Small machine shops and technical colleges buy our vices and loaders from the catalogue, and they keep asking for something to tend a lathe or mill. I'd like a floor-standing six-axis industrial robot arm: 6 kg payload, 1 m reach to the wrist, about 300 a year. The arm without its control cabinet should cost us under €9,000 to build. The cabinet is a separate job and runs from a 230 V single-phase socket, 1.5 kW.

It has to swing through at least 300° at the waist. The three big joints should manage 180°/s and the wrist joints 250°/s. Coming back to the same point, I want it within 0.2 mm. It bolts to the pedestals we already sell, four M12 on 356 × 326 mm, and takes our grippers: four M5 on a 58 or a 74 mm circle, with a 5 mm pin on the larger one, 22° from a screw. Keep it under 85 kg so a small workshop crane can place it. Expect dust, swarf and coolant mist. These customers have no robot technician. The load must stay up when the power fails. If one of the three big joints runs away, the arm has to stop itself without cracking anything expensive. After a motor change their own fitter must be able to set the arm straight again without measuring gear, and it must remember its position for a year unplugged.

We have our own mills, lathes, saws, welding, paint and assembly. Our regular suppliers do castings and forgings of all kinds, mouldings, extrusions, sheet metal, printing, gears, springs, composites, rubber and heat treatment, and we buy drives, bearings and cable from the usual catalogues.

**Design reasoning**

## What a stretched arm asks of each joint

The worst static pose has both links level, here with the load at the flange. From the shoulder axis J2 that is 445 + 509 + 156 = 1,110 mm, where 509 is the straight line across a forearm 495 long and 120 offset. The payload asks 59 N × 1.11 m = 65 N m. The links add about 153, so I estimate 218 N m at J2 and 82 at the elbow, J3. With the load's centre 100 mm beyond the flange, J5 carries 59 N × 0.256 m = 15 N m, or 17 with the wrist's own weight. J4 sees the same when the wrist is bent.

The controller ramps in 0.5 s with 6 kg at full reach. With several axes ramping together I estimate peaks of 455 N m at J2, 211 at J3 and 45 at J5.

## Upper arm beside the elbow

Reach is 82 mm of shoulder offset + 445 + 509 = 1,036 mm. A forked upper arm would straddle the elbow and share its load between two sides, but it needs a second bearing at each joint and a wider casting. A one-sided arm is twisted by what hangs beside it: about 260 N × 91 mm = 24 N m, small against the bending. So it is one-sided, and J3 turns through 185°.

Behind the pockets, the beam's back is at least 7 mm thick and about 110 mm high. Taken alone it sees 455 N m ÷ (7 × 110² / 6 mm³) = 32 MPa, against about 165 at yield and 60 in fatigue for sand-cast A356-T6. Twist and pocket corners are still to be worked out.

## Cables through a turning waist

A motor on the J1 axis would be simplest, but it blocks the centre. The cables would then wind round the 330 mm turret disc, 980 mm of them over 340°. Instead the 750 W motor hangs inside the base, 72 mm off the axis. It drives a hollow 36.6:1 cycloidal reducer through 24 and 72 teeth, 110:1 in all, and the harness rises through a tube of 34 mm bore.

J1 gives 195 N m rated and 580 peak. Swinging about 25 kg m² up to 220°/s (3.84 rad/s) in 0.5 s takes 192 N m.

## Shoulder and elbow drives

Planetary gearheads cost less, but 3 arcminutes of play moves the wrist 0.8 mm. J2 and J3 get 121:1 cycloidal reducers with their own output bearings and a motor on each axis, 1,000 W and 400 W. They give 268 and 115 N m rated, 670 and 244 peak. J2 at 200°/s turns its motor at 200 × 121 / 6 = 4,033 rpm, of 5,000 allowed.

Sixteen M5 screws on 104 mm hold the arm to J2 by dry friction: 16 × 8 kN × 0.15 × 52 mm = 998 N m, against 670 at peak.

These reducers are solid, so the cables pass both joints outside, in two 28.5 mm conduits. Hollow reducers would hide them, but each would need its motor set aside with another belt or gear stage. The cost aim decides for conduits.

## Nothing electrical beyond J5

A J6 motor in the wrist would need leads that flex through 230° at J5. Both 100 W wrist motors therefore sit in the forearm and drive by 20:20 belts. J5 has a 100:1 strain wave reducer: 22 N m rated, 57 peak. J6 goes on through mitre gears to a 50:1 reducer: 7 N m, against 5.9 for 6 kg held 100 mm off its axis. The price is that J5 also turns J6's input, and the controller must take that out.

J4's 200 W motor sits behind the elbow, belted 20:30 to a hollow 50:1 reducer: 33 N m rated, 73 peak. The four wrist leads pass through it in an acetal sleeve of 18 mm bore.

## Six sand castings

The drives alone weigh about 30 kg. Iron links at the same walls weigh 2.7 times as much as aluminium; if only 20 kg of the arm is cast, that adds 34 kg and breaks the 85 kg limit. Milling from solid wastes too much: the turret would start as a 68 kg block. Permanent moulds at an assumed €20,000 each would put €400 on every arm of the first year.

So base, turret, upper arm, elbow, forearm and wrist body are sand-cast A356, mostly with 1° draft and 2.5 mm of stock on machined faces. Most walls are about 7 mm.

The other processes follow the same volume. Round pieces are turned, flat ones laser-cut and bent, and the awkward cable boxes printed in PA12 without a mould. The two forearm covers are vacuum-formed ABS.

## Stops that bend before the castings break

A runaway J2 brings about 150 J. A hard stop would pass that into the casting. The J2 pins are soft S355 with an 18 mm waist that bends fully at 18³/6 × 400 MPa = 390 N m. The turret's lug touches 20 mm above the root fillet, so the force is limited to about 19.4 kN. A foot 30 mm in diameter and 36 deep spreads it to about 138 MPa, below the casting's yield of 165. J3 has a smaller pin, and J1 a 22 mm post in a steel bush. Bent ones are replaced.

## Grease in, mist out

The motor shafts of J1 to J3 stand in reducer grease and have oil seals; O-rings close their plates. The grease nipples of J2 and J3 and the plugged outlets are reached from outside; J1's nipple lies inside the base. Cable boxes, hatches and the covers of elbow and forearm are bedded in sealant. A foam gasket closes the elbow round the J4 motor.

## Building, zeroing and memory

Assembly runs from the base upwards. The elbow is built on the bench with its two drives. Once the links are together, the finished harness is drawn in from the base, its plugs passing one behind the other; slit grips go on afterwards. Power and signal sockets on the base have different keys.

Each joint is zeroed mechanically: ground pins of 6 mm across J1 to J3, 4 mm at J5 and 5 mm at J6, and a 4 mm gauge in two slots at J4. An 8.5 Ah cell keeps the encoders' turn counts: 8.5 Ah ÷ 0.6 mA = 14,200 h, or 19 months. Its board sits behind an access plate; cell and holder aren't modelled yet.

## Against the brief

- **Payload 6 kg:** static torques are within every rating. To be tested in fast moves, as J4's output bearing is estimated at 178 of its 187 N m.
- **Reach 1 m:** met, 1,036 mm.
- **Waist 300°:** met, 340°.
- **Speed:** met. The slowest big joint does 200°/s against 180 asked, and the slowest wrist joint 280°/s against 250. The motors then run above their rated 3,000 rpm, so only in short moves.
- **Repeat within 0.2 mm:** to be tested. J1's gear play alone is 0.2 mm at 54 mm radius, ÷ 36.6, or 0.1 mm at the wrist. The other joints' play must be added first.
- **Pedestal and grippers:** met: 14 mm holes on 356 × 326 mm; M5 on 58 and 74 mm, with a 5 mm pin hole 22° from a screw.
- **Mass under 85 kg:** not shown. The links with their drives add up to about 75 kg, over my own budget of 66, without harness and grease, which must be added. Lifting points are still to be drawn.
- **230 V, 1.5 kW:** the motors suit 230 V. The power is to be tested on the heaviest cycle, since their ratings add up to 2.55 kW. If it's over, the controller must slow the cycle.
- **Dust and mist:** missed at the conduits, whose loops at shoulder and elbow are too tight for constant movement and may crack and let the mist in. The base's access plate still needs a gasket, and the four open M5 holes through the base's wall need screws; the seals elsewhere are to be tested.
- **Load held without power:** every motor has a spring-applied brake; to be tested, once J2's is shown to hold 224 N m ÷ 121 = 1.9 N m.
- **Runaway:** to be tested on J1 to J3, once the blow to lugs and reducers is worked out. J4 to J6 have only the controller's limits.
- **Setting straight without instruments:** met, by the pins and gauge.
- **A year unplugged:** met by calculation with a fresh cell, 19 months. A cell that has already served a year must be changed before so long a stop.
- **€9,000:** not costed. Sand castings, printed boxes, outside conduits and catalogue drives serve it, but the arm must be priced before release.

Three weak spots remain. The conduits bend on about 40 mm at the shoulder, 1.4 times their diameter, and are wear parts. One carries the 230 V supply of four motors, so a cracked conduit and a chafed cable in coolant mist could give someone a shock. The upper arm still needs an earth wire. Before release the loops at shoulder and elbow must be widened until conduit and cable both keep their makers' bending radii for constant movement, which takes more room beside the arm and behind the elbow, and be flexed through the whole travel of J2 and J3. The model still has the tight loops at both joints. The cables through J1 twist 170° in 475 mm and the wrist leads through J4 180° in 505, nearly all of their 360° a metre. Both need longer loops. No air or wiring for the gripper runs inside the arm; whether the buyer needs it there must be asked.

design.py (build123d, millimetres) builds the pieces and their assembly, and ends with product, the parts list, where each made piece names the folder of its shop programs. Its other words: bodies: what moves as one, the first standing still; joins: how the copies of a body hold; joints: a tree, each at 0 in the pose drawn; couples: gears, screws, belts and cables; cables: drawn only; order: each copy with the way it comes from, and how far; show: about six seconds of the product at work; stands: false if it is held, hung or bolted down; mounted: what a wall, door or bench holds; yearly: how many are made in a year; spec: the ratings, loads, sizes and flows of such a product; drives: what moves each axis; tools: tool points with their payload. Part 1 of 4:

FILE: design.py
"""Six-axis industrial robot arm, 1 m reach, 6 kg payload."""

import functools
import math
from types import SimpleNamespace as Sizes
from typing import NamedTuple

from build123d import *


# ---------------------------------------------------------------- ways to state a size

PITCH = {3: 0.5, 4: 0.7, 5: 0.8, 6: 1.0, 8: 1.25, 25: 1.5, 32: 1.5}
CLEARANCE = {3: 3.4, 4: 4.5, 5: 5.5, 6: 6.6, 8: 9}
COUNTERBORE = {3: 6, 4: 8, 5: 9.5, 6: 11, 8: 14}
DRILL_POINT = 118
REAMED_MOUTH = 0.3  # the lead-in of a reamed hole


class Holes(NamedTuple):
    """A pattern of like holes in a face whose z points out of the metal."""

    face: Plane
    points: list
    d: float
    depth: float
    kind: str = "drill"  # or "tap", "ream"
    through: bool = True
    counterbore: tuple = ()  # diameter, depth

    @property
    def core(self):
        """The drill's diameter."""
        if self.kind == "ream":
            return round(self.d - (0.2 if self.d <= 13 else 0.5), 1)
        return round(self.d - PITCH[self.d] + 0.01, 1) if self.kind == "tap" else self.d

    @property
    def drilled(self):
        """The depth of the drill's full diameter."""
        return self.depth + (3 * PITCH[self.d] if self.kind == "tap" and not self.through else 0)


class Round(NamedTuple):
    """A turned shape along z. Each step is (diameter, the z at which it ends); the first begins at start."""

    start: float
    outside: list
    inside: list = ()
    edge: float = 0.5
    grooves: list = ()  # diameter, from, to

    @property
    def end(self):
        return self.outside[-1][1]

    @property
    def volume(self):
        solid = lambda steps: sum(math.pi * d * d / 4 * (z - z0) for (d, z), z0 in zip(steps, [self.start] + [z for _, z in steps]))
        return solid(self.outside) - solid(self.inside)


def tapped(face, points, d, depth, through=False):
    return Holes(face, points, d, depth, "tap", through)


def cleared(face, points, screw, depth, sunk=0):
    return Holes(face, points, CLEARANCE[screw], depth, counterbore=(COUNTERBORE[screw], sunk) if sunk else ())


def polar(radius, angle):
    return radius * math.cos(math.radians(angle)), radius * math.sin(math.radians(angle))


def circle(diameter, count, first=0):
    return [polar(diameter / 2, first + 360 * k / count) for k in range(count)]


def grid(xs, ys):
    return [(x, y) for y in ys for x in xs]


def both(size):
    return -size, size


def facing_z(z, sign=1, x=0, y=0):
    return Plane((x, y, z), x_dir=(1, 0, 0), z_dir=(0, 0, sign))


def facing_y(y, sign=1, x=0, z=0):
    return Plane((x, y, z), x_dir=(1, 0, 0), z_dir=(0, sign, 0))


def facing_x(x, sign=1, y=0, z=0):
    return Plane((x, y, z), x_dir=(0, sign, 0), z_dir=(sign, 0, 0))


def facing_out(frame, radius, angle, z=0):
    """A plane on a cylinder about the z axis of a plane; it looks outward at that angle."""
    return Plane(frame.location * Rot(0, 0, angle) * facing_x(radius, z=z).location)


def lean(height, angle=1):
    """How far a drafted wall leans over that height."""
    return height * math.tan(math.radians(angle))


def belt_centres(length, teeth_a, teeth_b, pitch=5):
    free = length - pitch * (teeth_a + teeth_b) / 2
    return (free + math.sqrt(free**2 - 2 * (pitch * (teeth_a - teeth_b) / math.pi) ** 2)) / 4


# ---------------------------------------------------------------- skeleton

TURRET_LEVEL = 253
J2_FORWARD, J2_ABOVE_TURRET = 82, 131
UPPER_ARM, ELBOW_OFFSET, FOREARM, FLANGE_REACH = 445, 120, 495, 156
ARM_RISE, FOREARM_RISE = 17.5, 3.3
DRAFT, STOCK = 1, 2.5  # of the castings
SLIP, WIDE_SLIP = 0.04, 0.15  # the play of a spigot: the usual one, and that of the J1 motor plate
KEYWAY_PLAY = 0.06  # a hub's keyway is DIN 6885 D10, so that it slides onto its key without fitting; an end screw or set screw then holds the hub fast
TIGHT = 0.01  # the interference of a bearing's inner ring, and the play of its outer ring

# Link frames: x runs to the rear, y to the motor side.
TURRET = Pos(0, 0, TURRET_LEVEL)
ARM = TURRET * Pos(-J2_FORWARD, 0, J2_ABOVE_TURRET) * Rot(0, -ARM_RISE, 0)
ELBOW = ARM * Pos(UPPER_ARM, 0, 0) * Rot(0, ARM_RISE + FOREARM_RISE, 0)
WRIST = ELBOW * Pos(-FOREARM, 0, ELBOW_OFFSET)

# ---------------------------------------------------------------- bought drives

# A dowel clocks each piece that a round pilot centres: distance from the axis, diameter, length, and the piece that it is pressed into
DOWEL = {
    "J1": (53, 6, 16, "Turret"), "J2": (40, 6, 16, "Upper arm"), "J3": (28, 6, 16, "Upper arm"), "J4": (24, 4, 10, "Neck"), "J5": (18, 4, 10, "Wrist body"), "J6": (14, 4, 10, "Tool flange"),
    "J1 case": (83, 6, 16, "Base"), "J2 case": (66, 6, 16, "Turret"), "J3 case": (50.5, 4, 10, "Elbow housing"), "J4 case": (41, 3, 10, "Elbow housing"), "J5 case": (32, 3, 10, "Forearm"), "J6 case": (32, 3, 10, "Wrist body"),
    "J1 plate": (-104, 4, 10, "Base"), "J2 plate": (-78, 4, 10, "Turret"), "J3 plate": (-50.5, 4, 10, "Elbow housing"),
    "Neck": (35, 3, 10, "Neck"), "Cartridge": (20.5, 3, 10, "Wrist body"), "Nose ring": (-32, 3, 10, "Nose ring"),
}
FREE_DOWEL = 0.1  # the play of a dowel that only finds the screw holes
# The dowels of 6 stand furthest from their pilots, and are diamond pins. Each is pressed into its link with the two lands across the radius: it clocks the reducer, and lets its hole lie 0.09 nearer or further
DIAMOND_PIN = Sizes(d=6, shank=6.02, head=5.99, land=1, width=4, neck=(5, 0.8))  # the shank is p6


def dowel_hole(face, name, play=0.0):
    at, d, length, _ = DOWEL[name]
    return Holes(face, [(at, 0)], round(d + play, 2), length / 2 + 0.5, "drill" if play == FREE_DOWEL else "ream", False)


def zero_hole(face, point, d, depth, through=True):
    """One of two holes that line up across a joint at its zero, so that a ground pin passes both."""
    return Holes(face, [point], d, depth, "ream", through)


class Servo(NamedTuple):
    """An AC servo with brake and absolute encoder; its shaft points along +z from the flange at z = 0."""

    name: str
    square: float
    flange: float
    pilot: float
    bolt_circle: float
    screw: int
    shaft: float
    shaft_length: float
    key: tuple  # width, the keyway's reach from the axis
    end_screw: int
    lengths: tuple  # stator, brake, encoder
    grams: int
    oil_seal: tuple = ()  # outside, width; where the shaft stands in grease


FACE_SEAL = Sizes(cord=2, width=2.7, depth=1.5, over_pilot=3)  # an O-ring in a step or groove, squeezed by a quarter

SEAL_MOUTH = Sizes(size=1, angle=30)  # the lead-in of a bore that an O-ring enters


def seal_step(bore):
    """The diameter of the step for an O-ring at the mouth of a bore."""
    return bore + 2 * FACE_SEAL.width


def motor_seal(servo):
    """The middle diameter of the groove under a motor's flange."""
    return servo.pilot + FACE_SEAL.over_pilot + FACE_SEAL.cord


PILOT_HEIGHT, SHAFT_SHOULDER = 3, 4
SERVO = {
    name: Servo(f"AC servo motor {rating}, 230 V, 3000 rpm (5000 max), 24 V brake, 17-bit absolute encoder, thermal protector" + ", shaft oil seal" * (name in ("J1", "J2", "J3")), *sizes)
    for name, rating, sizes in [
        ("J1", "750 W 2.39 N m", (80, 8, 70, 90, 6, 19, 35, (6, 12.3), 5, (80, 32, 22), 2900, (35, 7))),
        ("J2", "1000 W 3.18 N m", (80, 8, 70, 90, 6, 19, 35, (6, 12.3), 5, (118, 40, 30), 3900, (35, 7))),
        ("J3", "400 W 1.27 N m", (60, 7, 50, 70, 5, 14, 30, (5, 9.3), 4, (54, 34, 30), 1600, (28, 7))),
        ("J4", "200 W 0.64 N m", (60, 7, 50, 70, 5, 14, 30, (5, 9.3), 4, (84, 44, 37), 1500)),
        ("Wrist", "100 W 0.32 N m", (40, 4, 30, 46, 3, 8, 25, (3, 5.4), 3, (55, 28, 21), 650)),
    ]
}


class Reducer(NamedTuple):
    """A reducer unit with its own output bearing; the output face is z = 0 and the input lies at -z."""

    name: str
    ratio: float
    case: Round
    bearing: Round
    output: Round
    drive: Round  # eccentric shaft or wave generator
    case_holes: Holes
    output_holes: Holes
    grams: int


SHOULDER_BOLTS, ELBOW_BOLTS = circle(104, 16), circle(78, 16)
FLANGE_BOLTS = [polar(22, 90 * k + a) for k in range(4) for a in (0, -30)]
J1_CASE_BOLTS, J1_OUTPUT_BOLTS, J1_GEAR_BOLTS = circle(166, 12, 15), circle(106, 8, 22.5), circle(57, 6)
J2_CASE_BOLTS, J3_CASE_BOLTS = circle(132, 12, 15), circle(101, 12, 15)
J4_CASE_BOLTS, J4_OUTPUT_BOLTS, J4_PULLEY_BOLTS = circle(82, 12, 15), circle(48, 8, 22.5), circle(29, 6)
J5_CASE_BOLTS, J5_OUTPUT_BOLTS, J6_CASE_BOLTS = circle(64, 12, 15), circle(23, 8, 22.5), circle(64, 8, 22.5)
J5_OUTPUT_THREAD = 5  # these screws hold the wrist by friction; their heads are plain, not knurled, and pass the cross cartridge's seat

REDUCER = {
    "J1": Reducer(
        "hollow cycloidal reducer 182, 36.6:1, 265 N m", 36.6,
        Round(-59, [(150 - SLIP, -37), (182, -17), (150, -5)], [(128, -25), (142, -14), (136, -7.5), (124.2, -5)]),
        Round(-25, [(142, -14)], [(124.1, -14)], 0),
        Round(-59, [(124, -4.8), (130 - SLIP, 0)], [(70.1, -30), (78.1, -20), (70.1, -12), (44, 0)]),
        Round(-68, [(70 - SLIP, -29.9), (78, -20.1), (70 - SLIP, -12.1)], [(44, -12.1)]),
        cleared(facing_z(-17), J1_CASE_BOLTS, 8, 20), cleared(facing_z(-59, -1), J1_OUTPUT_BOLTS, 8, 59, sunk=15), 7500),
    "J2": Reducer(
        "cycloidal reducer 146, 121:1, 268 N m", 121,
        Round(-68, [(146 - SLIP, -8)], [(36, -66), (44.1, -60), (122, -30), (138, -12), (118.2, -8)]),
        Round(-30, [(138, -12)], [(118.1, -12)], 0),
        Round(-59.9, [(118 - SLIP, 0)], [(44.1, -18), (0, 0)]),
        Round(-65.9, [(44, -18.1)], [(26, -65), (12, -38), (0, -18.1)]),
        tapped(facing_z(-68, -1), J2_CASE_BOLTS, 6, 14), tapped(facing_z(0), SHOULDER_BOLTS, 5, 12), 6000),
    "J3": Reducer(
        "cycloidal reducer 112, 121:1, 122 N m", 121,
        Round(-56, [(112 - SLIP, -8)], [(28, -54), (36.1, -50), (94, -26), (105, -12), (90.2, -8)]),
        Round(-26, [(105, -12)], [(90.1, -12)], 0),
        Round(-49.9, [(90 - SLIP, 0)], [(36.1, -14), (0, 0)]),
        Round(-53.9, [(36, -14.1)], [(26, -39), (10, -18), (0, -14.1)]),
        tapped(facing_z(-56, -1), J3_CASE_BOLTS, 5, 10), tapped(facing_z(0), ELBOW_BOLTS, 4, 11), 3200),
    "J4": Reducer(
        "hollow strain wave reducer size 20, 50:1, 33 N m", 50,
        Round(-42, [(66, -30), (90 - SLIP, -4)], [(36.1, -36.1), (54, -18), (76, -7), (66.2, -4)], 0.3),
        Round(-18, [(76, -7)], [(66.1, -15.1), (71.1, -9.9), (66.1, -7)], 0),
        Round(-36, [(53.6, -17.9), (66 - SLIP, -15), (71, -10), (66 - SLIP, 0)], [(52, -14), (22, 0)], 0.3),
        Round(-54, [(36 - SLIP, -36), (51.8, -26), (30, -14.2)], [(22, -14.2)], 0.3),
        cleared(facing_z(-4), J4_CASE_BOLTS, 3, 26, sunk=3.5), tapped(facing_z(0), J4_OUTPUT_BOLTS, 4, 10), 1380),
    "J5": Reducer(
        "flat strain wave reducer size 20, 100:1, 28 N m, sealed and greased", 100,
        Round(-27, [(57, -24), (70, -12), (57 - SLIP, -4.5)], [(20.1, -24), (54, -14), (53, -7), (45.2, -4.5)], 0.3),
        Round(-14, [(53, -7)], [(45.1, -7)], 0),
        Round(-23.9, [(53.6, -14.1), (45 - SLIP, 0)], [(52, -15.5), (0, 0)], 0.3),
        Round(-41, [(8 - SLIP / 2, -27.5), (20, -23.9), (51.8, -15.6)], edge=0.3),
        cleared(facing_z(-24, -1), J5_CASE_BOLTS, 3, 12), tapped(facing_z(0), J5_OUTPUT_BOLTS, J5_OUTPUT_THREAD, 12), 650),
    "J6": Reducer(
        "strain wave reducer size 14, 50:1, 7 N m", 50,
        Round(-27, [(40, -24), (70 - SLIP, -12), (55, -8.2)], [(20.1, -24), (38, -15), (50, -9.5), (40.2, -8.2)], 0.3),
        Round(-15, [(50, -9.5)], [(40.1, -9.5)], 0),
        Round(-23.5, [(37.6, -15), (40, -8), (52 - SLIP, 0)], [(36, -10), (13, -FACE_SEAL.depth), (seal_step(13), 0)], 0.3),
        Round(-31, [(20, -23.5), (35.8, -14)], [(8, -14)], 0.3),
        cleared(facing_z(-12), J6_CASE_BOLTS, 3, 12), tapped(facing_z(0), FLANGE_BOLTS, 3, 6.5), 480),
}
# Where each reducer's case lies on its link: the z and the way of that face
CASE_FACE = {"J1": facing_z(-37, -1), "J2": facing_z(-68, -1), "J3": facing_z(-56, -1), "J4": facing_z(-30, -1), "J5": facing_z(-12), "J6": facing_z(-24, -1)}

# The cycloidal reducers are greased from a nipple low down until grease comes out of the plugged outlet; the air above that takes the 2.7% by which 40 K swell it.
# J1 is filled to the top of its main bearing, and its air (75 cm3 over 700) lies mostly in the turret's hub. J2 keeps 15% of air and J3 20%.
GREASE = Sizes(thread=6, plug=6, nipple=Sizes(thread=5.5, flats=7, hexagon=3, neck=4.5, ball=6.5, height=10), access=14)
GREASE_PORTS = {"J1": Sizes(z=-11, inlet=None, outlet=150), "J2": Sizes(z=-45, inlet=-45, outlet=35), "J3": Sizes(z=-40, inlet=255, outlet=30)}


def grease_port(axis, end):
    """The tapped inlet or outlet in a reducer's case."""
    port, shape = GREASE_PORTS[axis], REDUCER[axis].case
    outside, inside = (next(d for d, z in steps if z > port.z) / 2 for steps in (shape.outside, shape.inside))
    return tapped(facing_out(Plane.XY, outside, getattr(port, end), port.z), [(0, 0)], GREASE.thread, outside - inside, True)


def grease_access(axis, end, case, reach):
    """The hole in a link through which that port is reached; case is the reducer's place in the link, and reach the radius of the link's skin."""
    port = grease_port(axis, end).face
    wall = reach - Vector(port.origin.X, port.origin.Y).length
    return Holes(Plane(case.location * port.offset(wall).location), [(0, 0)], GREASE.access, wall + 1)


# ---------------------------------------------------------------- base and J1

BASE = Sizes(
    front=-148, rear=252, half_width=185, flange=20, flange_corner=12, pad_radius=58, pad_height=13,
    radius=133, back=226, corner=35, height=207, top_round=10, foot_round=12,
    neck_radius=122, neck_height=250, wall=7, deck=9, brow=178, brow_round=60, fall=15, foot=62, relief=(12, 4),
    well=220, cored_well=172, seat=220, spigot=150, shelf=196, gear_room=188, ring=222, ring_level=172,
)
ACCESS = Sizes(x=82, z=122, length=150, height=135, thickness=2, corner=4, window=(120, 105), window_corner=12)
CONNECTOR_BOX = Sizes(z=115, width=72, height=122, depth=46, span=124, thickness=1.5, bend=1.5, gap=0.1, window=(58, 100), socket_pitch=50, socket_level=24, socket_play=0.4, earths=grid(both(17), [14]))
# The two sockets differ in shell, contacts and key, so that neither takes the other's plug; rings: diameter, count.
# They go in from inside the box with their nuts outside, and so stay on the harness
SOCKET = {
    "Power": Sizes(thread=32, mouth=28, nut=(36, 4), rings=[(0, 1), (8, 6), (15, 12), (22, 18)], contact=1.6, key=0, pins=True),
    "Signal": Sizes(thread=25, mouth=21, nut=(28, 3.5), rings=[(4, 4), (9.5, 10), (15, 16)], contact=1, key=120, pins=False),
}


def base_wall(way, along, z):
    """A plane on the drafted outside of the base: way is 0 for the rear, 90 for the motor side, -90 for the conduit side."""
    reach = (BASE.radius if way else BASE.back) - lean(z - BASE.flange)
    turn = Rot(0, 0, way) * Pos(reach, -along * way / 90, z) * Rot(0, -DRAFT, 0)
    return Plane(turn * facing_x(0).location)


ACCESS_FACE, CONNECTOR_FACE = base_wall(90, ACCESS.x, ACCESS.z), base_wall(0, 0, CONNECTOR_BOX.z)
SOCKET_FACE = Plane((-CONNECTOR_BOX.width / 2, 0, CONNECTOR_BOX.socket_level), x_dir=(0, 1, 0), z_dir=(-1, 0, 0))
SOCKETS = grid(both(CONNECTOR_BOX.socket_pitch / 2), [0])
SOCKET_BACK, SOCKET_FRONT = -9, 17  # from the box's outer face
ACCESS_SCREWS = grid((-68, 0, 68), both(60)) + grid(both(68), both(20))
CONNECTOR_SCREWS = grid(both(53), (-50, 0, 50))
BOARD_SCREWS = grid(both(38), both(25))
J1_PLATE_BOLTS = circle(208, 6, 30)
STOP = Sizes(x=143, post=22, bush=32, boss=50, boss_level=160, rib_level=174, lug=16, spot=40, spot_depth=1.5)  # the lug under the turret meets the post at 172 degrees each way
STOP_DECK, STOP_BOSS = facing_z(BASE.height, 1, STOP.x), facing_z(STOP.boss_level, -1, STOP.x)
J1_OUTPUT_LEVEL = TURRET_LEVEL + 4
J1_ZERO = Sizes(at=polar(116, -40), pin=6, boss=18)  # through the turret's disc into the neck
OUTLET_NOTCH = Sizes(width=10, depth=9)  # in the top of the neck, for the plug of the J1 reducer
HARNESS_CLAMP = Sizes(x=90, z=110, length=88, edges=(-31, 41), thickness=16, corner=4, screws=grid(both(38), both(25)), places=(-15, -1, 14, 33), squeeze=0.3, mouth=0.8)
# The cables' diameters: power, signal. With screen and jacket the power trunk lays up to 11.1, a lead of J1 or J2 to 9.5 and one of J3 to J6 to 6.35
TRUNK, LEAD, WRIST_LEAD = (12, 12), (10, 5.5), (6.5, 5)
TAIL, EARTH_WIRE = 4.4, 2.5  # a tail is the cores of one motor, where a trunk has lost its jacket
BEND = Sizes(trunk=3 * TRUNK[0], lead=3 * LEAD[0], wrist=20, wire=11)  # radii
CLAMPED = [LEAD[0], *TRUNK, LEAD[1]]  # side by side in the harness clamp, from the lowest up
BASE_HOLES = Sizes(
    floor=Holes(facing_z(0, -1), grid((BASE.front + 22, BASE.rear - 22), both(BASE.half_width - 22)), 14, BASE.pad_height),
    case=tapped(facing_z(BASE.seat), J1_CASE_BOLTS, 8, 17),
    plate=tapped(facing_z(BASE.ring_level, -1), J1_PLATE_BOLTS, 6, 16),
    case_dowel=dowel_hole(facing_z(BASE.seat), "J1 case"),
    plate_dowel=dowel_hole(facing_z(BASE.ring_level, -1), "J1 plate"),
    zero=zero_hole(facing_z(BASE.neck_height), J1_ZERO.at, J1_ZERO.pin, 10, False),
    access=tapped(ACCESS_FACE, ACCESS_SCREWS, 4, BASE.wall, True),
    connector=tapped(CONNECTOR_FACE, CONNECTOR_SCREWS, 4, BASE.wall, True),
    clamp=cleared(base_wall(-90, HARNESS_CLAMP.x, HARNESS_CLAMP.z), HARNESS_CLAMP.screws, 3, BASE.wall),
    spare=tapped(base_wall(0, 0, 182), grid(both(45), [0]), 4, BASE.wall, True),
    accessory=tapped(base_wall(-90, 90, 165), grid((-85, -47, 47, 85), [0]), 5, BASE.wall, True),
    near_edge=Holes(facing_y(-BASE.half_width, -1, z=9), grid((-2, 106), [0]), 12, 10, through=False),
    far_edge=Holes(facing_y(BASE.half_width, 1, z=9), grid((-2, 106), [0]), 12, 10, through=False),
)

# The J1 gear stage and all that closes its room
J1_GEARS = Sizes(module=1.5, pinion=24, wheel=72, backlash=0.1)
J1_MOTOR_X = J1_GEARS.module * (J1_GEARS.pinion + J1_GEARS.wheel) / 2
J1_PLATE = Round(-15, [(232, 0), (BASE.gear_room - WIDE_SLIP, 3)], [(42, -4), (52, 3)])
J1_PLATE_SEAL = Sizes(bore=192, cord=2.5, width=3.4, depth=1.9)
J1_PINION_HOLE = 42
J1_PLATE_HOLES = Sizes(
    rim=cleared(facing_z(J1_PLATE.start, -1), J1_PLATE_BOLTS, 6, -J1_PLATE.start),
    motor=tapped(facing_z(J1_PLATE.start, -1, x=J1_MOTOR_X), circle(SERVO["J1"].bolt_circle, 4, 45), 6, 9.5),
    grease=tapped(facing_z(J1_PLATE.start, -1), grid([0], both(78)), GREASE.thread, J1_PLATE.end - J1_PLATE.start, True),  # inlet and drain
    dowel=dowel_hole(facing_z(0), "J1 plate", FREE_DOWEL),
    earth=tapped(facing_z(J1_PLATE.start, -1), [(48, -68)], 5, 9),
)
EARTH_LUG = Sizes(ring=10, thickness=0.8, barrel=4.5, reach=14)
J1_PINION = Round(0, [(32, 16), (J1_GEARS.module * (J1_GEARS.pinion + 2), 33)], [(SERVO["J1"].shaft, 33)])
J1_PINION_SET_SCREW = tapped(facing_x(-16, -1, z=6.5), [(0, 0)], 5, 7.5, True)
J1_WHEEL = Round(-11, [(J1_GEARS.module * (J1_GEARS.wheel + 2), 3)], [(44, 0), (70, 3)])
J1_WHEEL_HOLES = cleared(facing_z(J1_WHEEL.start, -1), J1_GEAR_BOLTS, 4, 11, sunk=4.5)
CABLE_TUBE = Round(-99, [(40, 4.2), (46, 7), (40.05, 30)], [(34, 30)], 0.8)
LIP_SEAL = Round(0, [(52, 7)], [(39.8, 2), (48, 7)], 0.3)
HARNESS_GRIP = Sizes(shape=Round(1, [(CABLE_TUBE.inside[0][0] + 0.6, 13)], edge=1), trunks=[(7, -2), (-7, -2)], leads=[(2, 9.8), (-7.5, 8.8)], squeeze=0.1)  # in the top of the tube
# A runaway at full speed and reach brings 204 J. The soft steel post bends at 710 N m (13 kN) and has taken that after 17 degrees of its own, 6 of J1; it is then renewed.
STOP_HEAD = Sizes(seat=STOP.boss_level + STOP.spot_depth - BASE.height, diameter=38, height=11, groove=19, screw=5)
STOP_BUSH = Round(STOP_HEAD.seat - STOP_HEAD.height, [(STOP_HEAD.diameter, STOP_HEAD.seat), (STOP.bush + SLIP, 0)], [(STOP.post, 0)])
STOP_SCREW_LEVEL = STOP_HEAD.seat - STOP_HEAD.height / 2
STOP_BUSH_HOLE = tapped(facing_y(STOP_HEAD.diameter / 2, z=STOP_SCREW_LEVEL), [(0, 0)], STOP_HEAD.screw, (STOP_HEAD.diameter - STOP.post) / 2 + 0.3, True)
STOP_POST = Round(STOP_BUSH.start, [(STOP.post - SLIP, 45), (16, 62)], grooves=[(STOP_HEAD.groove, STOP_SCREW_LEVEL - 2.7, STOP_SCREW_LEVEL + 2.7)])
STOP_BUFFER = Round(0, [(21, 17)], [(15.6, 17)])  # it passes the bore with the post
BOARD = Sizes(length=90, width=64, thickness=1.6, corner=3, hole=3.2, cell=(27.8, -12), pegs=grid(both(15.9), [-12]), peg=3.8)  # for the holder of a C cell, IEC R14
STANDOFF_HOLE = 4.2
STANDOFF = Round(0, [(4.25, ACCESS.thickness), (STANDOFF_HOLE, 10)], [(0, 4), (3, 10)], 0)  # self-clinching and blind, flush with the access plate

# ---------------------------------------------------------------- turret and J2

DISC = Sizes(radius=165, rim=30.5, crown=34, flat=29, round=6, hub=74, skirt=158, groove=20, hollow=48, ribs=6, rib=7, rib_reach=126, recess=130, recess_depth=4, tube=40, collar=90, collar_depth=7)
AIR_ROOM = Sizes(island=54, depth=18)  # a ring as wide as the room for the tube's collar, open to the J1 reducer round the tube
SHOULDER = Sizes(
    radius=85, near=-60, far=50, front_foot=-151, rear_foot=140, rear_knee=40, wall=10, pocket_floor=-48, blend=[(31, 10), (35, 3.5), (43, -3)],
    seat=146, web=(2, 14), web_bore=60, motor_seat=144, tunnel=(56, 16), tunnel_level=42.5, tunnel_flare=6.5,
    eye_height=90, eye_radius=10, eye_thickness=9, eye_hole=6,
)
# The lugs that the J2 stop pins meet, on the back and at the front: from y, to y, their outlines, and the x behind which the pocket is filled to back the first
TURRET_LUGS = Sizes(near=-42, far=-28, outlines=[[(80, 92), (100, 92, 6), (118, 75.5, 6), (118, 57)], [(-146, 68), (-161, 48, 3), (-155, 28), (-144, 28)]], heel=75)
# The foot under the arm: y, from x, to x, height of the cable tunnel, height under the hub
FOOT_ROWS = [(-52, -149, 78, 57, 50), (-76, -140, 72, 56.5, 44), (-100, -110, 66, 56, 37)]
TURRET_BOX = Sizes(half=56, back=FOOT_ROWS[-1][0], front=-154, top=68, eave=60, toe=38, ridge=-108, wall=4, end_wall=15, ear=14, ear_front=-143, ear_thickness=5, mouth=52, glands=(-17, 23))
TURRET_BOX_SCREWS = grid(both(TURRET_BOX.half + 7), (-122, -136))
GLAND = Sizes(thread=25, thread_length=8, hexagon=32, nut=(28, 3.5), socket=32, height=26, floor=14, bore=20, seal_seat=22, play=0.4)  # M25 x 1.5 for conduit AD28.5
GLAND_SEAL = Round(4, [(GLAND.seal_seat + 1.8, GLAND.floor)], [(TRUNK[0] - 0.1, GLAND.floor)], 1.2)  # slit, and laid round the trunk once its plugs have passed
GLAND_SLOPE = Plane(
    (0, (TURRET_BOX.front + TURRET_BOX.ridge) / 2, (TURRET_BOX.toe + TURRET_BOX.top) / 2),
    x_dir=(1, 0, 0), z_dir=(0, TURRET_BOX.toe - TURRET_BOX.top, TURRET_BOX.ridge - TURRET_BOX.front),
)
GLAND_PLATE = Sizes(size=(2 * TURRET_BOX.half, 52), corner=4, thickness=3, screws=grid(both(48), both(17)))
GLAND_PLATE_HOLES = Sizes(
    rim=cleared(facing_z(GLAND_PLATE.thickness), GLAND_PLATE.screws, 4, GLAND_PLATE.thickness),
    glands=Holes(facing_z(GLAND_PLATE.thickness), grid(TURRET_BOX.glands, [0]), GLAND.thread + GLAND.play, GLAND_PLATE.thickness),
)
INSERT, SMALL_INSERT = Round(-8, [(5, 0)], [(4, 0)], 0), Round(-6, [(4, 0)], [(3, 0)], 0)  # heat-set, M4 and M3
HARNESS_CLAMP_HOLES = Holes(facing_z(0, -1), HARNESS_CLAMP.screws, SMALL_INSERT.outside[0][0], 8.5, through=False)
TURRET_BOX_HOLES = Holes(GLAND_SLOPE, GLAND_PLATE.screws, INSERT.outside[0][0], 10.5, through=False)
J2_PLATE_BOLTS = circle(156, 8, 22.5)
GUARD_SCREWS = [polar(36, a) for a in (0, 45, 90)]
J2_OUTPUT_FACE = -66
J2_IN_TURRET = facing_y(J2_OUTPUT_FACE, -1, -J2_FORWARD, J2_ABOVE_TURRET)
J2_INLET = grease_access("J2", "inlet", J2_IN_TURRET, SHOULDER.radius)._replace(d=GREASE.access + 2)  # cored, as no drill reaches into the pocket
TURRET_HOLES = Sizes(
    output=tapped(facing_z(DISC.recess_depth, -1), J1_OUTPUT_BOLTS, 8, 18),
    dowel=dowel_hole(facing_z(DISC.recess_depth, -1), "J1"),
    guard=Holes(facing_z(AIR_ROOM.depth, -1), [(x, -y) for x, y in GUARD_SCREWS], 4, DISC.crown - AIR_ROOM.depth, "tap", counterbore=(6, 4)),
    case=cleared(facing_y(SHOULDER.web[1], 1, -J2_FORWARD, J2_ABOVE_TURRET), J2_CASE_BOLTS, 6, SHOULDER.web[1] - SHOULDER.web[0]),
    plate=tapped(facing_y(SHOULDER.far, 1, -J2_FORWARD, J2_ABOVE_TURRET), J2_PLATE_BOLTS, 5, 12),
    case_dowel=dowel_hole(facing_y(SHOULDER.web[0], -1, -J2_FORWARD, J2_ABOVE_TURRET), "J2 case"),
    plate_dowel=dowel_hole(facing_y(SHOULDER.far, 1, -J2_FORWARD, J2_ABOVE_TURRET), "J2 plate"),
    eye=zero_hole(facing_y(SHOULDER.near, -1, -J2_FORWARD, J2_ABOVE_TURRET), (0, SHOULDER.eye_height), SHOULDER.eye_hole, SHOULDER.eye_thickness),
    zero=zero_hole(facing_z(DISC.crown - (DISC.crown - DISC.rim) * abs(J1_ZERO.at[1]) / DISC.radius), J1_ZERO.at, J1_ZERO.pin, DISC.crown - 2),
    outlet=grease_access("J2", "outlet", J2_IN_TURRET, SHOULDER.radius + 5),
    rim=Holes(facing_x(DISC.radius, z=15), [(0, 0)], 4, 4, through=False),
    box=tapped(facing_z(DISC.flat), TURRET_BOX_SCREWS, 5, DISC.flat - DISC.groove, True),
)
CABLE_GUARD = Round(0, [(86, 3)], [(46, 3)], 0)
GUARD_HOLES = cleared(facing_z(CABLE_GUARD.end), GUARD_SCREWS, 4, CABLE_GUARD.end)
# The plate's nose centres in the web's bore (turned f7 in a bored H7, as on J3) and seals there, so that the case screws stand dry
J2_NOSE = SHOULDER.web[0] + 2 - SHOULDER.far
J2_PLATE = Round(J2_NOSE, [(SHOULDER.web_bore - SLIP, 0), (166, 12)], [(36, 8), (SERVO["J2"].pilot, 12)], 0.5, [(56, J2_NOSE + 2.5, J2_NOSE + 5.8)])
MOTOR_COVER = Sizes(half=42, drop=34, length=200, thickness=1.5, bend=1.5, gap=0.5, foot=60, screws=grid(both(52), both(25)))
J2_PLATE_HOLES = Sizes(
    cover=tapped(facing_z(J2_PLATE.end), MOTOR_COVER.screws, 4, 7.5),
    rim=cleared(facing_z(J2_PLATE.end), J2_PLATE_BOLTS, 5, J2_PLATE.end),
    motor=tapped(facing_z(J2_PLATE.end), circle(SERVO["J2"].bolt_circle, 4, 45), 6, 10),
    dowel=dowel_hole(facing_z(0, -1), "J2 plate", FREE_DOWEL),
)
SPLINE_TEETH, SPLINE_PLAY, SPLINE_MODULE = 17, 0.15, {"J2": 1.25, "J3": 1}  # it floats 0.08, and the three pilots add up to 0.06
INPUT_SHAFT = {  # z = 0 is the end of the motor's shaft
    "J2": Round(-30, [(32, 7), (18, 29), (SPLINE_MODULE["J2"] * (SPLINE_TEETH + 2), 45)], [(SERVO["J2"].shaft, 0), (5.5, 45)]),
    "J3": Round(-25, [(24, 4), (14.4, 18), (SPLINE_MODULE["J3"] * (SPLINE_TEETH + 2), 30)], [(SERVO["J3"].shaft, 0), (4.5, 30)]),
}
KEY_END = 4  # a motor's key ends this far from the end of its shaft


def keyway_relief(axis):
    """The cross hole into which the slotting tool runs out at the blind end of an input shaft's keyway."""
    servo, radius = SERVO[axis], INPUT_SHAFT[axis].outside[0][0] / 2
    d = servo.key[0] + 1
    return Holes(facing_x(radius, z=-d / 2), [(0, 0)], d, radius - servo.shaft / 2 + 1)


# ---------------------------------------------------------------- upper arm

BEAM = Sizes(hub_face=-62, face=-64, hub_height=33, hub_round=10, output=J2_OUTPUT_FACE, ring_seat=-92, centre_face=-95.5, bevel=16, ridge=9, pocket=27, rib=6, wall=7, clamp_x=180, clamp_seat=-111, clamp_width=22)
HUBS = [Sizes(x=0, radius=75, output=118, ring=124, centre=62), Sizes(x=UPPER_ARM, radius=58, output=90, ring=94, centre=40)]
# Sections at even steps from shoulder to elbow: half width, height of the two ridges, height of the scoop between them
BEAM_ROWS = [(73, 31, 30), (69, 37, 33), (64, 46, 35), (61, 51, 36), (60, 53, 36), (58, 54, 36), (57, 54, 36), (55, 55, 36), (54, 55, 36), (54, 55, 35), (55, 52, 33), (56, 31, 30)]
RIBS = [72 + 79 * k for k in range(5)]
RIB_SLANT = 8
NOTCH = Sizes(start=48, end=126, floor=57, depth=20, corner=7.5)  # in the upper flank, so that it clears the turret's disc and foot while the front stop pin bends
RIM_RELIEF = Sizes(start=353, end=375, depth=5, ramp=30, round=6)  # cast in the rim of the lower flank, so that the lower rear screw of the elbow's cable box passes while the J3 stop pin bends
# Buffered pins on the ribbed side meet lugs on the turret and the elbow 1.5 mm beyond the ranges. Like the post of J1 they are soft steel, bend in a runaway, and are then drawn by the thread in the tip and renewed.
# With 6 kg stretched out, the rotor and the fall, J2 brings 150 J and J3 51 J. The buffer takes 20 and 10 J; the waist bends at 390 and 146 N m (19.4 and 9.7 kN) and has taken the rest after 19 and 16 degrees
# of its own, under 6 of the joint. The thick foot spreads that force to 138 and 120 MPa in the casting. A stall at peak torque with the arm's weight gives half the bending moment, and leaves the pin straight
END_STOPS = {  # foot and tip: diameter, length
    "J2": Sizes(points=[(200, -37), (106, 37)], foot=(30, 36), tight=0.04, waist=18, proud=30, tip=(16, 10), buffer=24, thread=6, boss=46),
    "J3": Sizes(points=[(359, 8)], foot=(20, 30), tight=0.03, waist=13, proud=23, tip=(10, 8), buffer=18, thread=5, boss=34),
}
END_PIN = Sizes(root=2, squeeze=0.4)
J3_ZERO = Sizes(at=68, pin=6, lug=7, thickness=9)  # a lug under the elbow's lobe
ARM_ZERO = Sizes(points=[(SHOULDER.eye_height, 0), (UPPER_ARM - J3_ZERO.at, 0)], boss=18)  # they meet the two lugs with the arm upright and the forearm level
RING_THICKNESS = 5
SHOULDER_RING, ELBOW_RING = (Round(0, [(hub.ring, RING_THICKNESS)], [(hub.centre + 0.6, RING_THICKNESS)], edge=0) for hub in HUBS)
SHOULDER_RING_HOLES = cleared(facing_z(RING_THICKNESS), SHOULDER_BOLTS, 5, RING_THICKNESS)
ELBOW_RING_HOLES = cleared(facing_z(RING_THICKNESS), ELBOW_BOLTS, 4, RING_THICKNESS)
CONDUIT = 28.5  # over its corrugations, which are drawn smooth
CLAMP = Sizes(length=84, width=20, height=18, pitch=31, rib=(26.5, 1.2), mouth=0.8, corner=3, screws=grid(both(36), [0]))  # rib: its diameter and width, in a corrugation
CLAMP_HOLES = cleared(facing_z(CLAMP.height), CLAMP.screws, 5, CLAMP.height)
ARM_HOLES = Sizes(
    shoulder=cleared(facing_y(BEAM.ring_seat, -1), SHOULDER_BOLTS, 5, BEAM.output - BEAM.ring_seat),
    elbow=cleared(facing_y(BEAM.ring_seat, -1, UPPER_ARM), ELBOW_BOLTS, 4, BEAM.output - BEAM.ring_seat),
    shoulder_dowel=dowel_hole(facing_y(BEAM.output), "J2"),
    elbow_dowel=dowel_hole(facing_y(BEAM.output, 1, UPPER_ARM), "J3"),
    zero=Holes(facing_y(BEAM.face), ARM_ZERO.points, J3_ZERO.pin, 12, "ream", False),
    clamp=tapped(facing_y(BEAM.clamp_seat, -1, BEAM.clamp_x), [(y, x) for x, y in CLAMP.screws], 5, 11),
)

# ---------------------------------------------------------------- elbow, J3 and J4

HOUSING = Sizes(
    front=-92, rear=66, near=-60, far=82, half=61, round=12, lobe=64, rim=18, chin=22, gusset=46, gusset_thickness=10,
    wall=7, room_front=-60, room_round=22, room_far=72, slot=34, ledge=(-11, 5), ledge_from=(-14, 3),  # the upper ledge, the lower
    j3_seat=112, j3_web=(-10, 4), j3_bore=50, j3_boss=116, j4_seat=90, j4_floor=-74, j4_bore=68,
    port_x=18, port=(44, 52), drop=(36, 33), drop_hole=20,
)
# The J3 stop pin meets the undersides of two lugs, whose near face is at y = near. The chin is cut back to x = throat as far as y = far, where the pin passes
ELBOW_LUGS = Sizes(near=-47, far=-34, front_level=4.5, throat=-66, rear=[(56, 23), (91, 23, 2), (91, 33, 6), (56, 58)])
BELTS = Sizes(pitch=5, width=9, back=1.7, pitch_line=0.57, groove=3.2, groove_depth=2.16, tip=0.5, J4=225, J5=365, J6=510)  # HTD 5M
TEETH = Sizes(motor=20, J4=30, wrist=20)
J4_MOTOR_Y = belt_centres(BELTS.J4, TEETH.J4, TEETH.motor)
LEDGE_RELIEF = (HOUSING.ledge_from[0] - 18, HOUSING.room_far - 4, *both(HOUSING.half - HOUSING.wall - 2), HOUSING.room_round - 3)  # milled off for the J4 motor plate
J4_OUTPUT_X = HOUSING.j4_floor - 30
# The plate's tongue is as wide as the motor, and stands 3 clear of each cast face of the side opening
J4_PLATE = Sizes(thickness=5, outline=[(-48, -48), (9, -48), (9, -30), (30, -30), (30, 30), (9, 30), (9, 48), (-48, 48), (-48, 33), (-31, 33), (-31, -33), (-48, -33)], corner=3, slots=grid((-38, -21), both(41)), travel=3, screw=5, key=(-3, 42))
# A belt is tensioned with an eccentric key, whose pin stands in a hole in the ledge and whose cam lies in a notch of the motor plate; the plate's screws then hold it.
# It is set to 30 N a strand by its note when plucked
TENSION_KEY = Sizes(pin=3, depth=6, notch=7, floor=4)
J4_ZERO = Sizes(width=4, depth=3, reach=(50, 58))  # a slot under the neck's collar and one in the elbow's front take one gauge
ELBOW_BOX = Sizes(front=-14, rear=64, half=46, foot=3, apex=(16, -108), heel=(62, -68), toe=-10, body=36, wall=4, face_wall=3.5, glands=both(17.5))
ELBOW_GLAND_FACE = Plane(
    (Vector(*ELBOW_BOX.apex) + Vector(*ELBOW_BOX.heel)) / 2,
    x_dir=(0, 0, 1), z_dir=(ELBOW_BOX.heel[1] - ELBOW_BOX.apex[1], ELBOW_BOX.apex[0] - ELBOW_BOX.heel[0], 0),
)
ELBOW_BOX_HOLES = Holes(ELBOW_GLAND_FACE, grid(ELBOW_BOX.glands, [0]), GLAND.thread + GLAND.play, ELBOW_BOX.face_wall)
ELBOW_BOX_SCREWS = grid((ELBOW_BOX.front + 8, ELBOW_BOX.rear - 8), both(ELBOW_BOX.half - 5))
REAR_COVER = Sizes(depth=18, wall=3, round=6, boss=13, gap=1, slot=(26, 9), mouth=1.5)  # gap: round the J4 motor; slot: under it, for its leads; mouth: the lead-in of the gasket's collar
# A foam gasket follows the J4 motor's flutes and grips its two leads. The rear cover's collar and the side cover squeeze its narrow webs by 35 to 40%
MOTOR_GASKET = Sizes(thickness=6, seat=(J4_MOTOR_Y - 33, HOUSING.far, -43, 33), corner=3, squeeze=1)
REAR_COVER_SCREWS = grid((-49, 70), both(50))
REAR_COVER_HOLES = cleared(facing_z(REAR_COVER.depth), REAR_COVER_SCREWS, 4, REAR_COVER.depth, sunk=5)
SIDE_COVER = Sizes(front=-92, rear=84, thickness=1.5, bend=5.5, flange=26, gap=1, corner=5)
SIDE_COVER_SCREWS = [(-80, 0), *grid([54], both(41))]
EARTH_STUD = Sizes(at=(-40, -10), thread=5, length=10, nut=(8, 4.7))  # self-clinching, flush with the side cover
# Sixteen keyed plugs stand in two columns, the outer first, and eight rows: from below, two for the leads of J3 and J4, four for the trunks' tails, and two for the wrist
PLUG_BLOCK = Sizes(y=-37, size=(22, 78, 20), corner=4, ear=5, screws=grid([16], both(35)), plug=(10, 8, 12), columns=both(5.5), rows=[9.5 * (k - 3.5) for k in range(8)])
PLUG_BLOCK_HOLES = cleared(facing_z(PLUG_BLOCK.ear), PLUG_BLOCK.screws, 3, PLUG_BLOCK.ear)
# A bracket on the upper ledge carries the tail of the cable sleeve, and grips the four wrist leads ahead of their plugs
BRACKET = Sizes(foot=(-20, -3, 26, 50), back=13, ring=28, leg=(-13, -3, 11, 31), eye=29, eye_from=-7, eye_to=0, play=0.4, screws=grid([-8.5], (39, 46)))
ELBOW_GRIP = Sizes(at=(-30, 36), seat=22, shape=Round(0, [(22.6, 10)]), holes=grid(both(4), both(4)))
BRACKET_HOLES = cleared(facing_x(BRACKET.back), BRACKET.screws, 3, BRACKET.back - HOUSING.ledge[1])
ELBOW_HOLES = Sizes(
    j3_case=cleared(facing_y(HOUSING.j3_web[1]), J3_CASE_BOLTS, 5, HOUSING.j3_web[1] - HOUSING.j3_web[0]),
    j4_case=tapped(facing_x(HOUSING.j4_floor, -1, z=ELBOW_OFFSET), J4_CASE_BOLTS, 3, 9),
    j4_plate=tapped(facing_x(HOUSING.ledge[1], 1, J4_MOTOR_Y, ELBOW_OFFSET), J4_PLATE.slots, 5, HOUSING.ledge[1] - HOUSING.ledge[0], True),
    j3_dowel=dowel_hole(facing_y(HOUSING.j3_web[0], -1), "J3 case"),
    plate_dowel=dowel_hole(facing_y(HOUSING.j3_web[1]), "J3 plate"),
    j4_dowel=dowel_hole(facing_x(HOUSING.j4_floor, -1, z=ELBOW_OFFSET), "J4 case"),
    key=Holes(facing_x(HOUSING.ledge[1], 1, J4_MOTOR_Y, ELBOW_OFFSET), [J4_PLATE.key], TENSION_KEY.pin, TENSION_KEY.depth, through=False),
    zero=zero_hole(facing_y(HOUSING.near, -1), (0, -J3_ZERO.at), J3_ZERO.pin, J3_ZERO.thickness),
    inlet=grease_access("J3", "inlet", facing_y(BEAM.output, -1), HOUSING.lobe),
    outlet=grease_access("J3", "outlet", facing_y(BEAM.output, -1), HOUSING.lobe + 14),
    rear=tapped(facing_x(HOUSING.rear, z=ELBOW_OFFSET), REAR_COVER_SCREWS, 4, 9),
    side=tapped(facing_y(HOUSING.far, z=ELBOW_OFFSET), SIDE_COVER_SCREWS[:1], 4, 9),
    side_rear=tapped(facing_y(HOUSING.far, z=ELBOW_OFFSET), SIDE_COVER_SCREWS[1:], 4, 14, True),
    box=tapped(facing_y(HOUSING.near, -1, z=ELBOW_OFFSET), ELBOW_BOX_SCREWS, 4, 10, True),
    block=tapped(facing_x(HOUSING.room_front, 1, PLUG_BLOCK.y, ELBOW_OFFSET), PLUG_BLOCK.screws, 3, 7),
    earth=tapped(facing_x(HOUSING.room_front, z=ELBOW_OFFSET), [(-4, -44), (48, 20)], 5, 8.5),
    bracket=tapped(facing_x(HOUSING.ledge[1], z=ELBOW_OFFSET), BRACKET.screws, 3, 10),
    drop=Holes(facing_z(ELBOW_OFFSET - HOUSING.half - 1, -1), [(HOUSING.drop[0], -HOUSING.drop[1])], HOUSING.drop_hole, HOUSING.wall + 2),
)
GROMMET = Sizes(shape=Round(-HOUSING.wall - 1, [(HOUSING.drop_hole + 0.4, 0), (26, 2)]), holes=grid(both(4), [0]))
J3_PLATE = Round(-12, [(HOUSING.j3_bore - SLIP, 0), (112, 14)], [(28, 10), (SERVO["J3"].pilot, 14)], 0.5, [(46, -8.5, -5.2)])
J3_PLATE_HOLES = Sizes(
    rim=cleared(facing_z(J3_PLATE.end), J3_CASE_BOLTS, 5, J3_PLATE.end, sunk=5.5),
    motor=tapped(facing_z(J3_PLATE.end), circle(SERVO["J3"].bolt_circle, 4, 45), 5, J3_PLATE.end, True),
    dowel=dowel_hole(facing_z(0, -1), "J3 plate", FREE_DOWEL),
)


def over_teeth(teeth):
    """The outside diameter of a toothed pulley."""
    return round(teeth * BELTS.pitch / math.pi - 2 * BELTS.pitch_line, 2)


# Pulleys end in their teeth
J4_PULLEY = Round(-3, [(42, 28), (52, 30), (over_teeth(TEETH.J4), 41)], [(36, 0), (22, 6), (36, 41)], 0.3)
J4_PULLEY_HOLES = cleared(facing_z(6), J4_PULLEY_BOLTS, 3, 6)
J4_MOTOR_PULLEY = Round(0, [(24, 13), (36, 15), (over_teeth(TEETH.motor), 26.5)], [(SERVO["J4"].shaft, 26.5)], 0.3)
WRIST_MOTOR_PULLEY = Round(0, [(16, 9), (36, 11), (over_teeth(TEETH.motor), 21.5)], [(SERVO["Wrist"].shaft, 21.5)], 0.3)
WRIST_PULLEY = Round(0, [(14, 1.5), (36, 3.5), (over_teeth(TEETH.wrist), 14)], [(SERVO["Wrist"].shaft, 14)], 0.3)
PULLEY_WASHER = Sizes(wrist=36, J4=24, thickness=1.5)  # on the wrist they are the second flange; that of J4 passes through its belt, which the two pulleys' flanges guide

# ---------------------------------------------------------------- forearm

FORK = Sizes(
    half=43, side=70, rear=285, gap=44, crotch=72, crotch_round=9.5,
    room=(80, 275), room_half=36.5, room_round=6, neck_bore=62, ledge=(40, 56), ledge_half=22, ledge_length=76,
    j5_bore=57, j5_seat=70.5, j5_floor=52, bearing_seat=65 + TIGHT, bearing_floor=49, bearing_shoulder=62,  # the bore and the bearing's seat are cut in line
)
J5_MOTOR_X, J6_MOTOR_X = (belt_centres(length, TEETH.wrist, TEETH.motor) for length in (BELTS.J5, BELTS.J6))
WRIST_PLATE = Sizes(thickness=4, outline=[(-33, -35), (33, -35), (33, 35), (-33, 35)], corner=4, slots=grid(both(24), both(28.5)), travel=3, screw=4, key=(0, 30))
PLATE_RELIEF = (*both(FORK.ledge_length / 2 + 7), *both(FORK.room_half - 0.5), 7.5)  # milled off for a wrist motor's plate
NECK_BOLTS = [polar(35, side + a) for side in (0, 180) for a in (-48, -30, 30, 48)]
DRIVER_HOLE = 8

HOLE_PLUG = Round(-6, [(DRIVER_HOLE + 0.3, 0), (9.4, 1)], edge=0.3)
NECK = Round(-9, [(FORK.neck_bore - SLIP, 0), (78, 96), (92, 109)], [(58, 98), (21.2, 103), (32.2, 106), (66, 109)], 0.8)
NECK_HOLES = Sizes(
    fork=tapped(facing_z(0, -1), NECK_BOLTS, 4, 12),
    fork_dowel=dowel_hole(facing_z(0, -1), "Neck"),
    output=cleared(facing_z(106), J4_OUTPUT_BOLTS, 4, 8),
    output_dowel=dowel_hole(facing_z(106), "J4"),
)
NECK_SLOT = [NECK.outside[-1][0] / 2 + (J4_ZERO.width / 2 - J4_ZERO.depth) * k for k in (1, -3)]
CABLE_SLEEVE = Round(98, [(21, 103), (32, 106), (21, 210)], [(18, 210)])  # the four leads fill 42% of it, and the last plug passes beside the other three
CABLE_GRIP = Sizes(shape=Round(NECK.start, [(58.6, NECK.start + 10)], edge=1), holes=grid(both(16.3), both(16.3)))
COVER = Sizes(thickness=2.8, corner=6, dome=(35, 27), dome_rear=273, dome_corner=17, height=18.5, round=6)
COVER_SCREWS = [(-39.5, 0), *grid((0, 112, FORK.rear - 6), both(39.5))]
COVER_HOLES = cleared(facing_z(COVER.thickness), COVER_SCREWS, 3, COVER.thickness)
HATCH = Sizes(x=140, length=110, width=80, thickness=1.5, corner=6, seat=42.5, window=(84, 54), window_corner=10, screws=grid((-46, 0, 46), both(34)))
J5_ZERO = Sizes(at=(38, 0), pin=4)  # through the near ear into the wrist's cheek, under the cover
HATCH_RECESS = (*both(HATCH.length / 2 + 1), *both(HATCH.width / 2 + 1), HATCH.corner + 1.5)
FORK_HOLES = Sizes(
    neck=cleared(facing_x(FORK.rear), NECK_BOLTS, 4, FORK.rear - FORK.room[1]),
    dowel=dowel_hole(facing_x(FORK.rear), "Neck", 0.02),
    driver=Holes(facing_x(FORK.crotch, -1), NECK_BOLTS, DRIVER_HOLE, FORK.room[0] - FORK.crotch),
    j5_case=tapped(facing_y(FORK.j5_floor), J5_CASE_BOLTS, 3, FORK.j5_floor - FORK.gap, True),
    j5_dowel=dowel_hole(facing_y(FORK.j5_floor), "J5 case"),
    zero=zero_hole(facing_y(-FORK.side, -1), J5_ZERO.at, J5_ZERO.pin, FORK.side - FORK.gap),
    j5_key=Holes(facing_y(FORK.ledge[1], 1, J5_MOTOR_X), [WRIST_PLATE.key], TENSION_KEY.pin, TENSION_KEY.depth, through=False),
    j6_key=Holes(facing_y(-FORK.ledge[1], -1, J6_MOTOR_X), [WRIST_PLATE.key], TENSION_KEY.pin, TENSION_KEY.depth, through=False),
    j5_plate=tapped(facing_y(FORK.ledge[1], 1, J5_MOTOR_X), WRIST_PLATE.slots, 4, 10),
    j6_plate=tapped(facing_y(-FORK.ledge[1], -1, J6_MOTOR_X), WRIST_PLATE.slots, 4, 10),
    far_cover=tapped(facing_y(FORK.side), COVER_SCREWS, 3, 7),
    near_cover=tapped(facing_y(-FORK.side, -1), COVER_SCREWS, 3, 7),
    top=tapped(facing_z(HATCH.seat, 1, HATCH.x), HATCH.screws, 3, HATCH.seat - FORK.room_half, True),
    bottom=tapped(facing_z(-HATCH.seat, -1, HATCH.x), HATCH.screws, 3, HATCH.seat - FORK.room_half, True),
)

# ---------------------------------------------------------------- wrist

BLOCK = Sizes(
    half=43, nose=84, front=-111, blend=(-64, -48),
    chamber=26, chamber_half=27, bore=32, j5_recess=45, j5_output=40, j5_wall=30, j6_seat=70, j6_floor=-108, well=56,
)
CARTRIDGE_BOLTS = circle(41, 6, 30)
BLOCK_HOLES = Sizes(
    j5_output=cleared(facing_y(BLOCK.j5_output), J5_OUTPUT_BOLTS, J5_OUTPUT_THREAD, BLOCK.j5_output - BLOCK.j5_wall),
    dowel=dowel_hole(facing_y(BLOCK.j5_output), "J5"),
    cross=tapped(facing_y(-BLOCK.half, -1), CARTRIDGE_BOLTS, 4, 12),
    nose=tapped(facing_x(-BLOCK.half, -1), CARTRIDGE_BOLTS, 4, 12),
    j6_case=tapped(facing_x(BLOCK.j6_floor, -1), J6_CASE_BOLTS, 3, 10),
    cross_dowel=dowel_hole(facing_y(-BLOCK.half, -1), "Cartridge"),
    nose_dowel=dowel_hole(facing_x(-BLOCK.half, -1), "Cartridge"),
    j6_dowel=dowel_hole(facing_x(BLOCK.j6_floor, -1), "J6 case"),
    zero=zero_hole(facing_y(-BLOCK.half, -1), J5_ZERO.at, J5_ZERO.pin, 8, False),
    # The mitre gears' chamber is filled half with grease by the lower of two plugs, and vents by the upper
    **{name: tapped(facing_z(side * (BLOCK.half + lean(BLOCK.half)), side), [(0, 0)], GREASE.thread, BLOCK.half - BLOCK.chamber + 1.5, True) for name, side in (("top", 1), ("bottom", -1))},
)
# The bevel drive; z counts from the wrist centre
GEAR_BEARING, END_BEARING = Sizes(bore=12, outside=24, width=6, split=15.8), Sizes(bore=10, outside=22, width=6, split=16.2)  # 6901, open, in the grease; 6900-2RS
FORK_BEARING = Sizes(bore=50, outside=65, width=7, split=56, balls=61)  # 6810-2RS; its outer ring floats, so that the reducer alone sets the wrist along J5, and the ear's shoulder keeps it on the cartridge
BEVEL_SEAL = Round(0, [(20, 5)], [(17, 3.5), (11.7, 5)], 0.3)  # its open side faces the gears; the shaft enters it under a fitting sleeve
SEAL_TRACK = (35, 42)  # induction-hardened and plunge-ground
END_PLAY = 0.05  # of a bevel shaft in its cartridge
MITRE = Sizes(module=1.25, teeth=20, face=6, hub=20, back=25, bore=8, set_screw=20.5, backlash=0.25)
MITRE_THREAD = tapped(facing_x(MITRE.hub / 2, z=MITRE.set_screw), [(0, 0)], 4, (MITRE.hub - MITRE.bore) / 2 + 0.4, True)
GEAR_BEARING_END, END_BEARING_START = 33, 61.5
CARTRIDGE = Round(
    GEAR_BEARING_END - GEAR_BEARING.width, [(BLOCK.bore - SLIP, BLOCK.half), (48, 49.5), (FORK_BEARING.bore + TIGHT, 57), (55, END_BEARING_START + END_BEARING.width)],
    [(GEAR_BEARING.outside + TIGHT, GEAR_BEARING_END), (BEVEL_SEAL.outside[0][0], 39), (18, END_BEARING_START - END_PLAY), (END_BEARING.outside + TIGHT, END_BEARING_START + END_BEARING.width)],
    grooves=[(29, 36, 38.7)],
)
CARTRIDGE_HOLES = cleared(facing_z(CARTRIDGE.end), CARTRIDGE_BOLTS, 4, CARTRIDGE.end - BLOCK.half, sunk=10)
CARTRIDGE_DOWEL = dowel_hole(facing_z(BLOCK.half, -1), "Cartridge", FREE_DOWEL)
# Each bearing is pressed by its inner ring on a seat of its own, up to a shoulder; the seal runs between the two
BEVEL_SEATS = [(MITRE.bore - SLIP / 2, MITRE.back), (15, CARTRIDGE.start), (GEAR_BEARING.bore + TIGHT, GEAR_BEARING_END), (11.9, END_BEARING_START), (END_BEARING.bore + TIGHT, CARTRIDGE.end - 0.3)]
J6_OUTPUT_X = BLOCK.j6_floor - 24
J6_HUB = [z - J6_OUTPUT_X for z in (REDUCER["J6"].drive.start, REDUCER["J6"].drive.end)]  # a screw and washer draw the wave generator against the shaft's shoulder
E_CLIP = Sizes(groove=8, outside=16, thickness=1, mouth=6.5)  # DIN 6799
END_WASHER = Round(0, [(12, 1)], [(3.2, 1)], 0)
CROSS_SHAFT = Round(12, [*BEVEL_SEATS, (8 - SLIP / 2, 81)], edge=0.3)
J6_SHAFT = Round(12, [*BEVEL_SEATS, (9.9, J6_HUB[0]), (8 - SLIP / 2, J6_HUB[1] - 0.5)], edge=0.3, grooves=[(E_CLIP.groove, CARTRIDGE.end, CARTRIDGE.end + E_CLIP.thickness + 0.1)])
SHAFT_FLAT = Sizes(depth=0.6, length=6)
KEY = Sizes(width=3, length=10, seat=2.2)  # as on the wrist motors' shafts, so that one broach serves all; seat: the keyway's floor from the axis
KEY_AT = {"cross": 74.5, "J6": 109}
NOSE_GAP = 0.3  # to the wrist's face, so that the ring bears on the reducer alone
NOSE_RING = Round(NOSE_GAP, [(BLOCK.nose, 17)], [(BLOCK.j6_seat, 9), (55.5, 17)])
J6_ZERO = Sizes(at=polar(37, -38), pin=5)  # the tool's dowel hole goes through, and lines up with one in the nose ring
NOSE_RING_HOLES = Sizes(
    case=cleared(facing_z(NOSE_RING.end), J6_CASE_BOLTS, 3, 8, sunk=3.5),
    dowel=dowel_hole(facing_z(NOSE_RING.inside[0][1], -1), "Nose ring"),
    zero=zero_hole(facing_z(NOSE_RING.end), J6_ZERO.at, J6_ZERO.pin, 4.5, False),
)
TOOL_FLANGE = Round(-3, [(BLOCK.nose, FLANGE_REACH + J6_OUTPUT_X)], [(52, 0), (0, FLANGE_REACH + J6_OUTPUT_X)], 0.8)
TOOL_FACE = facing_z(TOOL_FLANGE.end)
FLANGE_HOLES = Sizes(
    output=cleared(TOOL_FACE, FLANGE_BOLTS, 3, TOOL_FLANGE.end, sunk=4.5),
    tool=tapped(TOOL_FACE, circle(58, 4, 30) + circle(74, 4, 30), 5, 10),
    output_dowel=dowel_hole(facing_z(0, -1), "J6"),
    dowel=zero_hole(TOOL_FACE, J6_ZERO.at, J6_ZERO.pin, TOOL_FLANGE.end - TOOL_FLANGE.start),
)

# ---------------------------------------------------------------- sketches and features that many pieces share

BELOW = (Align.CENTER, Align.CENTER, Align.MIN)


def outline(corners, radius=0):
    """A sketch through corners (x, y) or (x, y, radius)."""
    with BuildSketch() as sketch:
        points = [c[:2] for c in corners]
        turning = sum(a[0] * b[1] - a[1] * b[0] for a, b in zip(points, points[1:] + points[:1]))
        Polygon(*(points if turning > 0 else points[::-1]), align=None)
        for corner in corners:
            if r := corner[2] if len(corner) > 2 else radius:
                fillet(sketch.vertices().sort_by_distance((*corner[:2], 0))[0], r)
    return sketch.sketch


def oblong(x0, x1, y0, y1, radius=0):
    return outline([(x0, y0), (x1, y0), (x1, y1), (x0, y1)], radius)


def centred(size, radius=0):
    return oblong(*both(size[0] / 2), *both(size[1] / 2), radius)


def bullet(radius, rear, corner=0):
    """A sketch that is half round about the origin at -x, and square at x = rear."""
    with BuildSketch() as sketch:
        with BuildLine():
            Polyline((0, -radius), (rear, -radius), (rear, radius), (0, radius))
            ThreePointArc((0, radius), (-radius, 0), (0, -radius))
        make_face()
        if corner:
            fillet(sketch.vertices().group_by(Axis.X)[-1], corner)
    return sketch.sketch


def tangent(point, centre, radius, side):
    """Where a line from the point touches the circle; side is 1 or -1."""
    dx, dy = point[0] - centre[0], point[1] - centre[1]
    x, y = polar(radius, math.degrees(math.atan2(dy, dx) + side * math.acos(radius / math.hypot(dx, dy))))
    return centre[0] + x, centre[1] + y


def contour(shape, inner=False):
    """The outer or inner line of a Round as (radius, z), with a chamfer on each edge that stands out; a slight step is a ramp."""
    steps, sign = (shape.inside or [(0, shape.end)], -1) if inner else (shape.outside, 1)
    points, z0 = [], shape.start
    for k, (d, z1) in enumerate(steps):
        for z, way, other in ((z0, 1, k - 1), (z1, -1, k + 1)):
            rise = sign * (d - steps[other][0]) / 2 if 0 <= other < len(steps) else 4 * shape.edge
            c = min(shape.edge, rise / 2, (z1 - z0) / 3) if d and rise > 0.2 else 0
            ramp = 2 * shape.edge if 0 < rise <= 0.2 else 0
            points += [(d / 2 - sign * c, z), (d / 2, z + way * c)][::way] if c else [(d / 2, z + way * ramp)]
        z0 = z1
    return points
